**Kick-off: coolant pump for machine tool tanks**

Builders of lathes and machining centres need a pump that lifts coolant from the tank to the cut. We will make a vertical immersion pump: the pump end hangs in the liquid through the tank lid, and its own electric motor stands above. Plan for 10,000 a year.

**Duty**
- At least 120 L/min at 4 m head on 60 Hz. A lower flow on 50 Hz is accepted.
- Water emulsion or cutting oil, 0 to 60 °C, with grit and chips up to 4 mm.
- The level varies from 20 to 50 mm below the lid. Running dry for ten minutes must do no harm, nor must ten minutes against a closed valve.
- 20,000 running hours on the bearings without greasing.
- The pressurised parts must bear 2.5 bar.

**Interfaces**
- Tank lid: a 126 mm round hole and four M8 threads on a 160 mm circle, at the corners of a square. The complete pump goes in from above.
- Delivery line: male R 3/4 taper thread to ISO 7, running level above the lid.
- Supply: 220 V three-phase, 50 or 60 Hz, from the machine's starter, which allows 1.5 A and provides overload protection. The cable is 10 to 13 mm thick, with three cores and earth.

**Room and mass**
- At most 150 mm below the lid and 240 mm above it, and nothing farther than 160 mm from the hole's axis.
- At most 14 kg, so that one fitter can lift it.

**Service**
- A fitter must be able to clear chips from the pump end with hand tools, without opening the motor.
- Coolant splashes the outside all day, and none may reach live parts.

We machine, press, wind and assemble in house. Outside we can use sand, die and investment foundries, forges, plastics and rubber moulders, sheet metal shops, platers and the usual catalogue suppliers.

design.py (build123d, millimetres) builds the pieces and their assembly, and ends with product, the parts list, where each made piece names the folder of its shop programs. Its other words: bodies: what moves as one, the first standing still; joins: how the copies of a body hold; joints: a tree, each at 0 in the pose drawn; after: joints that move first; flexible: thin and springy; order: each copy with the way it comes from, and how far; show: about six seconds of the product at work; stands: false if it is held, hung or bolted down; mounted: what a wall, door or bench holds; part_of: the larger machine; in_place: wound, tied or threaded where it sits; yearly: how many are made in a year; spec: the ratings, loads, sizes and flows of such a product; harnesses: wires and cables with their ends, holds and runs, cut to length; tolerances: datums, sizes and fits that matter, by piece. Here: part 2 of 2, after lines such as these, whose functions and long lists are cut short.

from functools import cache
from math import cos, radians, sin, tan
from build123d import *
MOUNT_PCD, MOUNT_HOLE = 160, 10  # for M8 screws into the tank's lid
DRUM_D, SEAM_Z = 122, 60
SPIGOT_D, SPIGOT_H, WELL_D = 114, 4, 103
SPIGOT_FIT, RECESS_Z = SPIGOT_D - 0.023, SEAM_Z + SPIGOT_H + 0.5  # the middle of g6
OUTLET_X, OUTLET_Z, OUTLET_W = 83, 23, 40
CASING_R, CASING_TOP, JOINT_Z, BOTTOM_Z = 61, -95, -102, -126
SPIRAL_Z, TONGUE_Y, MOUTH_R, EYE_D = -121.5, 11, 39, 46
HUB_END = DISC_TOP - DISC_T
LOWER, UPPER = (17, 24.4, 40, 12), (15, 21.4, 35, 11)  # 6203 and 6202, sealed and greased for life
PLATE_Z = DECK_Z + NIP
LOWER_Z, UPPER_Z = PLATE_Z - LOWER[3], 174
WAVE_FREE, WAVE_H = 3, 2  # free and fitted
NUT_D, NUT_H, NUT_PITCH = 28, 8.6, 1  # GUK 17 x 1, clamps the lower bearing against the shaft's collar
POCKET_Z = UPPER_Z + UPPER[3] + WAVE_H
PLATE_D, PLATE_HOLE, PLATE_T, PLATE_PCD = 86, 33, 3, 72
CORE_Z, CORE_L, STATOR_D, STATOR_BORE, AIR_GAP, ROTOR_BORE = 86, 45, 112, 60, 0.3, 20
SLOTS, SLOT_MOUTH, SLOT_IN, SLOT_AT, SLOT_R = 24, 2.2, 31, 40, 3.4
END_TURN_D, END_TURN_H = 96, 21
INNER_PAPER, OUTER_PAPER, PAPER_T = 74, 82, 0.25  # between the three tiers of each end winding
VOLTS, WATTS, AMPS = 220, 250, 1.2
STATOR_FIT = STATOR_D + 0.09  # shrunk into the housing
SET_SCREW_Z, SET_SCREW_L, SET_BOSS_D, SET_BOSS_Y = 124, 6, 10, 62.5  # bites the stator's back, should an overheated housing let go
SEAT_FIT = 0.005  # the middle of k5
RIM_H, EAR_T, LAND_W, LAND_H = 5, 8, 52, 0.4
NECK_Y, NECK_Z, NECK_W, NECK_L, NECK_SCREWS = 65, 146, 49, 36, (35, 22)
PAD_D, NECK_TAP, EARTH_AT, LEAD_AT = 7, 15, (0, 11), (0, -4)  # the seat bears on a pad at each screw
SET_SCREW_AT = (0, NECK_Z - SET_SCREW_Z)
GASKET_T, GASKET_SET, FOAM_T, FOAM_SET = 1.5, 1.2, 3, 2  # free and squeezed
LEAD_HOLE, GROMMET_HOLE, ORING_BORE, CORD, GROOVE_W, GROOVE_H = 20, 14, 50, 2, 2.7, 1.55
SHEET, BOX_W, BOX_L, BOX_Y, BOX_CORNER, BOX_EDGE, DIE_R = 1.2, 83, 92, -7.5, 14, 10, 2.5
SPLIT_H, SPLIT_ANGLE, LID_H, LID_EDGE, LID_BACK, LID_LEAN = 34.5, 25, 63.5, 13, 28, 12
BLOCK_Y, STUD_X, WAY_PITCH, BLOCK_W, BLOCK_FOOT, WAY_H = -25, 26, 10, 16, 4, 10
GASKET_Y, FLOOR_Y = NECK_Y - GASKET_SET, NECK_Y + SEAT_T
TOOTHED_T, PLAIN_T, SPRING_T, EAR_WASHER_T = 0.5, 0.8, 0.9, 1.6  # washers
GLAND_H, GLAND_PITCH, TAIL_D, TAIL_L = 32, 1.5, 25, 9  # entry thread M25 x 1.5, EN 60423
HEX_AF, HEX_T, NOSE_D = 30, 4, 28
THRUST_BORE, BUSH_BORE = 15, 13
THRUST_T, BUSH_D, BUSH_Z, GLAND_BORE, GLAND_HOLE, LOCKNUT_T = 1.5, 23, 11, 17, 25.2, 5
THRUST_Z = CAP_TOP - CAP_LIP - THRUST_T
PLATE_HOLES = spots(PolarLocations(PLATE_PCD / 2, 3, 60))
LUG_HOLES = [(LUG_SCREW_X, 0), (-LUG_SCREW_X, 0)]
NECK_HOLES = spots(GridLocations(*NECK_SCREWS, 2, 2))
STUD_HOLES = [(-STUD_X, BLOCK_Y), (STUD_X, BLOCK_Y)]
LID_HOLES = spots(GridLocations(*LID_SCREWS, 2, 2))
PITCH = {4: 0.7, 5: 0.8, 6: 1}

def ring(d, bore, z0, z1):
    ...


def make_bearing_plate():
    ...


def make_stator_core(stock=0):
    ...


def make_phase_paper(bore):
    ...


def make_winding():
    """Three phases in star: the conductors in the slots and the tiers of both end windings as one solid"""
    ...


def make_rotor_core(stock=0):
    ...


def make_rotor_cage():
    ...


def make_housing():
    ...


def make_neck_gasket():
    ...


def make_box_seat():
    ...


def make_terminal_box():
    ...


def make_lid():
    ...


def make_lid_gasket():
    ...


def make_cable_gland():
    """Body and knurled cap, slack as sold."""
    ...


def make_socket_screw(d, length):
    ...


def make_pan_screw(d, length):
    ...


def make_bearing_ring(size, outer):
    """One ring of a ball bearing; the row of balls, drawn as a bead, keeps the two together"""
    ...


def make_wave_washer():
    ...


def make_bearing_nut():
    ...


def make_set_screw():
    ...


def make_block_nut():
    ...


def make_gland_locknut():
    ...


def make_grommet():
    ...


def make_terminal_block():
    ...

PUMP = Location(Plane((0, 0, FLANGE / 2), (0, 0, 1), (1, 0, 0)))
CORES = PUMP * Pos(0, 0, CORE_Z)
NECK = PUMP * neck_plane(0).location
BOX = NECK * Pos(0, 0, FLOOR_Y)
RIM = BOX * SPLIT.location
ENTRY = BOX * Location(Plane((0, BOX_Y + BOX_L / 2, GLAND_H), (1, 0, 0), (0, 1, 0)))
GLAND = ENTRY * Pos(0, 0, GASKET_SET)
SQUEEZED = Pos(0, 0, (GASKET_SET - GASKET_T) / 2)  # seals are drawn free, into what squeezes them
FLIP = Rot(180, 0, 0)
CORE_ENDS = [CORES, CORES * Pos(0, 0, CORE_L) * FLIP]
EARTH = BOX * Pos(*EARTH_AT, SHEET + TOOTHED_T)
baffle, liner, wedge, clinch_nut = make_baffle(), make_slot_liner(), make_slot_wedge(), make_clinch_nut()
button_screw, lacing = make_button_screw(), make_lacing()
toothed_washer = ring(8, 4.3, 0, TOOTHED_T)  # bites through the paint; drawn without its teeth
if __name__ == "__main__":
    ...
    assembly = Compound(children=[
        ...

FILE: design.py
        PUMP * Pos(0, 0, LOWER_Z) * make_bearing_ring(LOWER, True),  # Lower bearing outer ring-1
        PUMP * Pos(0, 0, LOWER_Z) * FLIP * make_bearing_nut(),  # Bearing nut-1
        PUMP * Pos(0, 0, UPPER_Z) * make_bearing_ring(UPPER, False),  # Upper bearing inner ring-1
        PUMP * Pos(0, 0, UPPER_Z) * make_bearing_ring(UPPER, True),  # Upper bearing outer ring-1
        PUMP * Pos(0, 0, POCKET_Z - WAVE_H / 2) * make_wave_washer(),  # Wave washer-1
        PUMP * Pos(0, 0, PLATE_Z) * make_bearing_plate(),  # Bearing plate-1
        *[PUMP * Pos(x, y, PLATE_Z + PLATE_T) * make_socket_screw(4, 12) for x, y in PLATE_HOLES],  # Plate screw
        CORES * make_rotor_core(),  # Rotor core-1
        CORES * make_rotor_cage(),  # Rotor cage-1
        CORES * make_stator_core(),  # Stator core-1
        *[CORES * slot * liner for slot in PolarLocations(0, SLOTS)],  # Slot liner
        *[CORES * slot * wedge for slot in PolarLocations(0, SLOTS)],  # Slot wedge
        CORES * make_winding(),  # Winding-1
        *[end * make_phase_paper(INNER_PAPER) for end in CORE_ENDS],  # Inner phase paper
        *[end * make_phase_paper(OUTER_PAPER) for end in CORE_ENDS],  # Outer phase paper
        *[end * lacing for end in CORE_ENDS],  # Lacing
        PUMP * make_housing(),  # Motor housing-1
        NECK * Pos(*SET_SCREW_AT, STATOR_FIT / 2) * make_set_screw(),  # Stator screw-1
        *[PUMP * Pos(x, y, SEAM_Z + EAR_T) * ring(12, 6.4, 0, EAR_WASHER_T) for x, y in LUG_HOLES],  # Housing washer
        *[PUMP * Pos(x, y, SEAM_Z + EAR_T + EAR_WASHER_T) * make_socket_screw(6, 20) for x, y in LUG_HOLES],  # Housing screw
        NECK * Pos(0, 0, GASKET_Y) * SQUEEZED * make_neck_gasket(),  # Neck gasket-1
        NECK * Pos(0, 0, NECK_Y) * make_box_seat(),  # Box seat-1
        BOX * Pos(0, 0, -GROOVE_H / 2) * Torus((ORING_BORE + CORD) / 2, CORD / 2),  # Box O-ring-1
        BOX * make_terminal_box(),  # Terminal box-1
        *[BOX * Pos(x, y, SHEET) * toothed_washer for x, y in NECK_HOLES],  # Box washer
        *[BOX * Pos(x, y, SHEET + TOOTHED_T) * make_pan_screw(4, 16) for x, y in NECK_HOLES],  # Box screw
        BOX * Pos(*LEAD_AT) * make_grommet(),  # Grommet-1
        *[BOX * Pos(x, y) * ring(4, 0, 0, 12) for x, y in STUD_HOLES],  # Block stud
        BOX * Pos(0, BLOCK_Y, SHEET) * make_terminal_block(),  # Terminal block-1
        *[BOX * Pos(x, y, SHEET + BLOCK_FOOT) * make_block_nut() for x, y in STUD_HOLES],  # Block nut
        BOX * Pos(*EARTH_AT, SHEET) * toothed_washer,  # Earth washer-1
        EARTH * ring(9, 4.3, 0, PLAIN_T),  # Earth plain washer-1
        EARTH * Pos(0, 0, PLAIN_T) * ring(7.6, 4.1, 0, SPRING_T),  # Earth spring washer-1
        EARTH * Pos(0, 0, PLAIN_T + SPRING_T) * make_pan_screw(4, 16),  # Earth screw-1
        *[RIM * Pos(x, y) * clinch_nut for x, y in LID_HOLES],  # Clinch nut
        RIM * make_lid_gasket(),  # Lid gasket-1
        BOX * make_lid(),  # Lid-1
        *[RIM * Pos(x, y, FOAM_SET + SHEET) * toothed_washer for x, y in LID_HOLES],  # Lid washer
        *[RIM * Pos(x, y, FOAM_SET + SHEET + TOOTHED_T) * button_screw for x, y in LID_HOLES],  # Lid screw
        ENTRY * SQUEEZED * ring(HEX_AF, TAIL_D, 0, GASKET_T),  # Gland seal-1
        GLAND * make_cable_gland(),  # Cable gland-1
        ENTRY * Pos(0, 0, -SHEET) * FLIP * make_gland_locknut(),  # Gland locknut-1
        GLAND * Pos(0, 0, BUSH_Z) * ring(BUSH_D, BUSH_BORE, 0, THRUST_Z - BUSH_Z),  # Gland bush-1
        GLAND * Pos(0, 0, THRUST_Z) * ring(NOSE_D - 0.4, THRUST_BORE, 0, THRUST_T),  # Gland washer-1
    ])


def point(place, x=0, y=0, z=0):
    return list((place * Pos(x, y, z)).position)


def copies(name, count):
    return [f"{name}-{i + 1}" for i in range(count)]


def made(folder, material, finish, **more):
    return {"folder": folder, "material": material, "finish": finish, **more}


def thread(male, d, pitch, z0, z1):
    return {"male": male, "d": d, "pitch": pitch, "from": [0, 0, z0], "to": [0, 0, z1]}


def fits(*seats):
    return {"features": [{"d": d, "at": [0, 0, z], "size": band} for d, z, band in seats]}


def put(what, way, travel):
    return {"put": [what] if isinstance(what, str) else what, "from": way, "travel": travel}


ABOVE, BELOW, NEAR, FAR, OUTLET_SIDE = [1, 0, 0], [-1, 0, 0], [0, -1, 0], [0, 1, 0], [0, 0, 1]
OFF_RIM = [sin(radians(SPLIT_ANGLE)), -cos(radians(SPLIT_ANGLE)), 0]
IRON_PAINT, GREY_PAINT = "#65533a paint", "#9b9b92 paint"
# The motor is wired to the back of the terminal block, which leaves the ways that face the gland to the supply cable
WAYS = {net: point(BOX, WAY_PITCH * (i - 1.5), BLOCK_Y - BLOCK_W / 2, SHEET + WAY_H) for i, net in enumerate(("PE", "U", "V", "W"))}
CORD_GRIP = "cable gland M25x1.5, knurled aluminium, IP66, for cable of 10 to 13"
LOWER_BEARING, UPPER_BEARING = ({"bought": f"ball bearing {size}-2RS C3", "material": "bearing steel 100Cr6", "finish": "steel"} for size in (6203, 6202))
TOOTHED = {"bought": "toothed lock washer DIN 6798 J 4.3", "material": "spring steel", "finish": "zinc steel"}
PHASES = {"U": "red", "V": "white", "W": "black"}

product = {
    "name": "Vertical immersion coolant pump",
    "yearly": 10000,
    "pieces": {
        "Body": made("body", "cast iron", IRON_PAINT),
        "Volute": made("volute", "cast iron", IRON_PAINT),
        "Baffle": made("baffle", "steel DC01", "#6f6750 paint"),
        "Shaft": made("shaft", "steel C45", "blackened steel"),
        "Impeller": made("impeller", "brass CC754S", "brass"),
        "Slinger": made("slinger", "rubber NBR", "black rubber"),
        "Bearing plate": made("bearing_plate", "mild steel S235", "zinc steel"),
        "Rotor core": made("rotor_core", "electrical steel M400-50A", "grey paint"),
        "Rotor cage": made("rotor_cage", "aluminium A380", "aluminium"),
        "Stator core": made("stator_core", "electrical steel M400-50A", "steel"),  # under clear impregnating varnish
        "Slot liner": made("slot_liner", "polyester film", "white plastic"),
        "Slot wedge": made("slot_wedge", "polyester film", "white plastic"),
        "Inner phase paper": made("inner_phase_paper", "aramid paper", "#e3d6b0 plastic"),
        "Outer phase paper": made("outer_phase_paper", "aramid paper", "#e3d6b0 plastic"),
        "Winding": made("winding", "copper winding", "copper"),
        "Motor housing": made("motor_housing", "aluminium A380", "#96999a paint"),
        "Neck gasket": made("neck_gasket", "rubber NBR", "black rubber"),
        "Box seat": made("box_seat", "mild steel S235", "#9a8256 paint"),
        "Terminal box": made("terminal_box", "steel DC01", GREY_PAINT),
        "Lid gasket": made("lid_gasket", "foam", "black rubber"),  # self-adhesive closed-cell nitrile sponge
        "Lid": made("lid", "steel DC01", GREY_PAINT),
        "Cable gland": {"bought": CORD_GRIP, "material": "aluminium", "finish": "aluminium", "threads": [thread(True, TAIL_D, GLAND_PITCH, -TAIL_L, 0)]},
        "Gland bush": {"bought": CORD_GRIP, "material": "rubber NBR", "finish": "black rubber"},
        "Gland washer": {"bought": CORD_GRIP, "material": "steel", "finish": "zinc steel"},
        "Gland seal": {"bought": "sealing washer M25, 25 x 30 x 1.5", "material": "rubber NBR", "finish": "#8a5526 rubber"},
        "Gland locknut": {"bought": "heavy toothed gland locknut M25x1.5", "material": "steel", "finish": "zinc steel",
                          "threads": [thread(False, TAIL_D, GLAND_PITCH, 0, LOCKNUT_T)]},  # earths the gland by teeth that aren't drawn
        "Lower bearing inner ring": LOWER_BEARING,
        "Lower bearing outer ring": LOWER_BEARING,
        "Upper bearing inner ring": UPPER_BEARING,
        "Upper bearing outer ring": UPPER_BEARING,
        "Wave washer": {"bought": f"bearing preload wave washer 27 x 34 x 0.4, {WAVE_FREE} high", "material": "spring steel",
                        "finish": "blackened steel", "flexible": True},
        "Bearing nut": {"bought": "self-locking slotted nut GUK M17x1 with nylon insert", "material": "steel", "finish": "zinc steel",
                        "threads": [thread(False, LOWER[0], NUT_PITCH, 0, NUT_H)]},
        "Stator screw": {"bought": "cup-point set screw ISO 4029 M4x6", "material": "steel", "finish": "zinc steel",
                         "threads": [thread(True, 4, PITCH[4], 0, SET_SCREW_L)]},
        "Lacing": {"bought": "braided polyester lacing cord, flat, 2 x 0.3", "material": "polyester cord", "finish": "white fabric", "grams": 1},
        "Key": {"bought": "parallel key DIN 6885 A 4 x 4 x 10", "material": "steel C45", "finish": "steel"},
        "Shim": {"bought": "shim ring DIN 988 11 x 17 x 1", "material": "stainless steel 304", "finish": "stainless steel"},  # picked to set the vane gap; thrust takes up to 0.2 of it
        "Impeller washer": {"bought": "heavy washer DIN 7349 5.3 x 15 x 2", "material": "stainless steel 304", "finish": "stainless steel"},
        "Lock washer": {"bought": "spring lock washer DIN 127 B 5", "material": "stainless spring steel 301", "finish": "stainless steel"},
        "Impeller screw": {"bought": "ISO7045 M5x16", "material": "stainless steel 304", "finish": "stainless steel"},
        "Volute screw": {"bought": "ISO4762 M5x35", "finish": "blackened steel"},  # two tips stand out of the casing, inside the tank
        "Baffle screw": {"bought": "ISO7380 M4x8", "finish": "blackened steel"},
        "Plate screw": {"bought": "ISO4762 M4x12"},
        "Housing washer": {"bought": "ISO7089 M6"},
        "Housing screw": {"bought": "ISO4762 M6x20"},
        "Box O-ring": {"bought": "ORING 50x2", "material": "rubber NBR"},
        "Box screw": {"bought": "ISO7045 M4x16"},
        "Box washer": TOOTHED,
        "Block stud": {"bought": "STUD M4x12"},
        "Block nut": {"bought": "ISO10511 M4"},
        "Earth screw": {"bought": "ISO7045 M4x16"},
        "Earth washer": TOOTHED,
        "Earth plain washer": {"bought": "ISO7089 M4"},
        "Earth spring washer": {"bought": "spring lock washer DIN 127 B 4", "material": "spring steel", "finish": "zinc steel"},
        "Lid washer": TOOTHED,
        "Lid screw": {"bought": "ISO7380 M4x8", "finish": "blackened steel"},
        "Clinch nut": {"bought": "CLINCH M4"},  # stands on the gasket's side as a standoff: the lid is clamped on its face
        "Grommet": {"bought": "grommet, bore 10, for a hole of 14", "material": "rubber NBR", "finish": "black rubber"},
        "Terminal block": {"bought": "terminal block 4-way 400 V 16 A", "material": "PA6", "finish": "white plastic", "grams": 22},
    },
    "tolerances": {
        "Shaft": fits(*[(size[0] + SEAT_FIT, z + size[3] / 2, "js5") for size, z in ((LOWER, LOWER_Z), (UPPER, UPPER_Z))]),  # k5 on the bearings' bores
        "Body": fits((SPIGOT_FIT, SEAM_Z + SPIGOT_H / 2, "js6")),  # g6 on the recess's size; it centres the air gap
        "Motor housing": fits((SPIGOT_D, SEAM_Z + SPIGOT_H / 2, "H7"), (STATOR_D, CORE_Z + CORE_L / 2, [-0.035, 0])),
        "Stator core": fits((STATOR_FIT, CORE_L / 2, [0, 0.022])),  # the shrink fit is drawn at its loosest, which still grips in a warm housing
    },
    "bodies": {
        "frame": ["Body-1"],
        "rotor": ["Shaft-1", "Rotor core-1", "Rotor cage-1", "Lower bearing inner ring-1", "Upper bearing inner ring-1", "Slinger-1",
                  "Bearing nut-1", "Shim-1", "Key-1", "Impeller-1", "Impeller washer-1", "Lock washer-1", "Impeller screw-1"],
    },
    "joins": [
        ["Rotor cage-1", "Rotor core-1", "overmould"],  # die cast through the core
        *[[name, "Shaft-1", "press"] for name in ("Rotor core-1", "Lower bearing inner ring-1", "Upper bearing inner ring-1")],
        ["Slinger-1", "Shaft-1", "press"],  # stretched into its groove
        ["Stator core-1", "Motor housing-1", "press"],  # shrunk in
        *[[name, "Terminal box-1", "press"] for name in copies("Clinch nut", 4) + copies("Block stud", 2)],  # self-clinching
        *[[name, other, "glue"] for name in copies("Slot liner", SLOTS) + copies("Slot wedge", SLOTS)
          for other in ("Stator core-1", "Winding-1")],  # impregnating varnish
        *[[name, "Winding-1", "glue"] for name in copies("Inner phase paper", 2) + copies("Outer phase paper", 2)],  # the same varnish
        *[[name, "Winding-1", "tie"] for name in copies("Lacing", 2)],
        ["Lid gasket-1", "Terminal box-1", "glue"],  # by its adhesive back
        *[[name, "Body-1", "glue"] for kind, count in (("Volute", 3), ("Baffle", 4), ("Plate", 3), ("Housing", 2))
          for name in copies(f"{kind} screw", count)],  # thread locker that a hand tool undoes
        ["Impeller screw-1", "Shaft-1", "glue"], ["Stator screw-1", "Motor housing-1", "glue"],  # the same thread locker
    ],
    "joints": [{"name": "spin", "type": "hinge", "on": "frame", "moves": "rotor", "at": point(PUMP, z=LOWER_Z + LOWER[3] / 2), "axis": ABOVE}],
    "harnesses": [{
        "name": "Motor leads", "after": "Block nut-2",  # they come with the winding and are fed through the neck as it is housed
        "ends": {
            "coil": {"on": "Winding-1", "by": "lead", "at": point(NECK, *LEAD_AT, END_TURN_D / 2), "out": NEAR,
                     "pins": {net: point(NECK, 2.6 * (i - 1), LEAD_AT[1], END_TURN_D / 2) for i, net in enumerate(PHASES)}},
            "block": {"on": "Terminal block-1", "by": "ferrule", "at": WAYS["V"], "out": ABOVE, "pins": {net: WAYS[net] for net in PHASES}}},
        "runs": [["coil", 135, point(BOX, *LEAD_AT), point(BOX, 10, -3, 13), point(BOX, 34, -14, 12), point(BOX, 34, -36, 11), point(BOX, 17, -47, 11), "block"]],
        "wires": [[net, f"coil.{net}", f"block.{net}", f"AWG20 {colour} silicone 600 V", 1.2] for net, colour in PHASES.items()],
    }, {
        "name": "Earth link", "after": "Earth screw-1",  # its ring goes on with the screw, and is given no room between the washers
        "ends": {
            "block": {"on": "Terminal block-1", "by": "ferrule", "at": WAYS["PE"], "out": ABOVE},
            "frame": {"on": "Earth screw-1", "by": "ring M4", "at": point(EARTH), "out": [-0.7, 0, -0.7], "row": NEAR}},
        "runs": [["block", 120, point(BOX, -25, -47, 11), point(BOX, -35, -34, 11), point(BOX, -33, 10, 9), point(BOX, -20, 26, 7), "frame"]],
        "wires": [["PE", "block.1", "frame.1", "1.5 mm2 green-yellow"]],
    }],
    "order": [
        {"put": ["Body-1"]},
        {"group": "rotor", "steps": [
            {"put": ["Rotor core-1"]},
            put("Rotor cage-1", ABOVE, 60),  # cast in place, not slid in
            put("Shaft-1", BELOW, 120),  # the rotor is then skimmed, lacquered and balanced on its shaft
            put("Bearing plate-1", BELOW, 170),
            put(["Lower bearing inner ring-1", "Lower bearing outer ring-1"], BELOW, 170),
            put("Bearing nut-1", BELOW, 160),
            put(["Upper bearing inner ring-1", "Upper bearing outer ring-1"], ABOVE, 20),
            put("Slinger-1", BELOW, 140)]},
        put("@rotor", ABOVE, 190),
        put(copies("Plate screw", 3), ABOVE, 160),
        {"group": "stator", "steps": [
            {"put": ["Stator core-1"]},
            put(copies("Slot liner", SLOTS), ABOVE, 60),
            put(copies("Slot wedge", SLOTS), ABOVE, 60),  # pushed in behind the coils
            {"put": ["Winding-1"], "in_place": "wound"},  # wound on a former and drawn into the slots
            put(["Inner phase paper-1", "Outer phase paper-1"], BELOW, 30),
            put(["Inner phase paper-2", "Outer phase paper-2"], ABOVE, 30),
            {"put": copies("Lacing", 2), "in_place": "tied"},
            put("Motor housing-1", ABOVE, 110),
            put("Stator screw-1", NEAR, 15),
            put("Wave washer-1", BELOW, 140)]},  # centred by its pocket, and stuck to the floor with grease
        put("@stator", ABOVE, 140),  # onto oil-resistant sealing compound round the spigot
        put(copies("Housing washer", 2), ABOVE, 150),
        put(copies("Housing screw", 2), ABOVE, 150),
        put("Shim-1", BELOW, 30),
        {"put": ["Key-1"], "path": [[0, 0, 5], [-30, 0, 0]]},
        put("Impeller-1", BELOW, 30),
        put("Impeller washer-1", BELOW, 10),
        put("Lock washer-1", BELOW, 10),
        put("Impeller screw-1", BELOW, 20),
        put("Volute-1", BELOW, 30),
        put(copies("Volute screw", 3), BELOW, 50),
        put("Baffle-1", NEAR, 60),
        put(copies("Baffle screw", 4)[:2], NEAR, 60),
        put("Baffle-2", FAR, 60),
        put(copies("Baffle screw", 4)[2:], FAR, 60),
        put("Neck gasket-1", NEAR, 20),
        put("Box seat-1", NEAR, 20),
        put("Box O-ring-1", NEAR, 20),
        {"group": "box", "steps": [
            {"put": ["Terminal box-1"]},
            put(copies("Clinch nut", 4), OFF_RIM, 5),  # nuts and studs are pressed in before painting
            put(copies("Block stud", 2), FAR, 15),
            put("Grommet-1", FAR, 10),
            put("Gland seal-1", BELOW, 20),
            put(["Cable gland-1", "Gland bush-1", "Gland washer-1"], BELOW, 25),
            {"put": ["Gland locknut-1"], "path": [[15, 0, 0], [0, -60, 0]]}]},
        put("@box", NEAR, 20),
        put(copies("Box washer", 4), NEAR, 80),
        put(copies("Box screw", 4), NEAR, 80),
        put("Terminal block-1", NEAR, 70),
        put(copies("Block nut", 2), NEAR, 70),
        put("Earth washer-1", NEAR, 70),
        put("Earth plain washer-1", NEAR, 70),
        put("Earth spring washer-1", NEAR, 70),
        put("Earth screw-1", NEAR, 70),
        put("Lid gasket-1", OFF_RIM, 30),
        put("Lid-1", NEAR, 60),
        put(copies("Lid washer", 4), OFF_RIM, 10),
        put(copies("Lid screw", 4), OFF_RIM, 20),
    ],
    "show": [{"move": {"spin": 360}, "seconds": 1.5}, {"move": {"spin": 3240}, "seconds": 4.5, "steady": True}],
    "stands": False,
    "mounted": ["Body-1"],
    "part_of": "machine tool's coolant tank",
    "spec": {
        "volts": VOLTS, "watts": WATTS, "size": [340, 208, 158], "grams": 12000,  # watts at the shaft; it draws about 305
        "mates": [["Body-1", "Rc3/4 port", point(PUMP, OUTLET_X, 0, OUTLET_Z), OUTLET_SIDE], ["Body-1", f"PCD {MOUNT_PCD}"]],
        "loads": [{"joint": "spin", "newton_metres": 4}, {"in": "Volute-1", "bar": 3},  # pull-out torque at 50 Hz, test pressure
                  {"on": "Impeller-1", "newtons": 300, "way": ABOVE, "at": point(PUMP, z=HUB_END)}],  # thrust toward the motor with the outlet shut
        "flows": [{"of": "coolant emulsion or cutting oil", "bar": 1.2, "in": point(PUMP, 0, EYE_D / 2 - 5, JOINT_Z + 4),
                   "out": point(PUMP, OUTLET_X - 3, 0, OUTLET_Z), "bore": 5}],  # the ball that passes the vanes; the riser has 425 to 610 mm2
    },
}
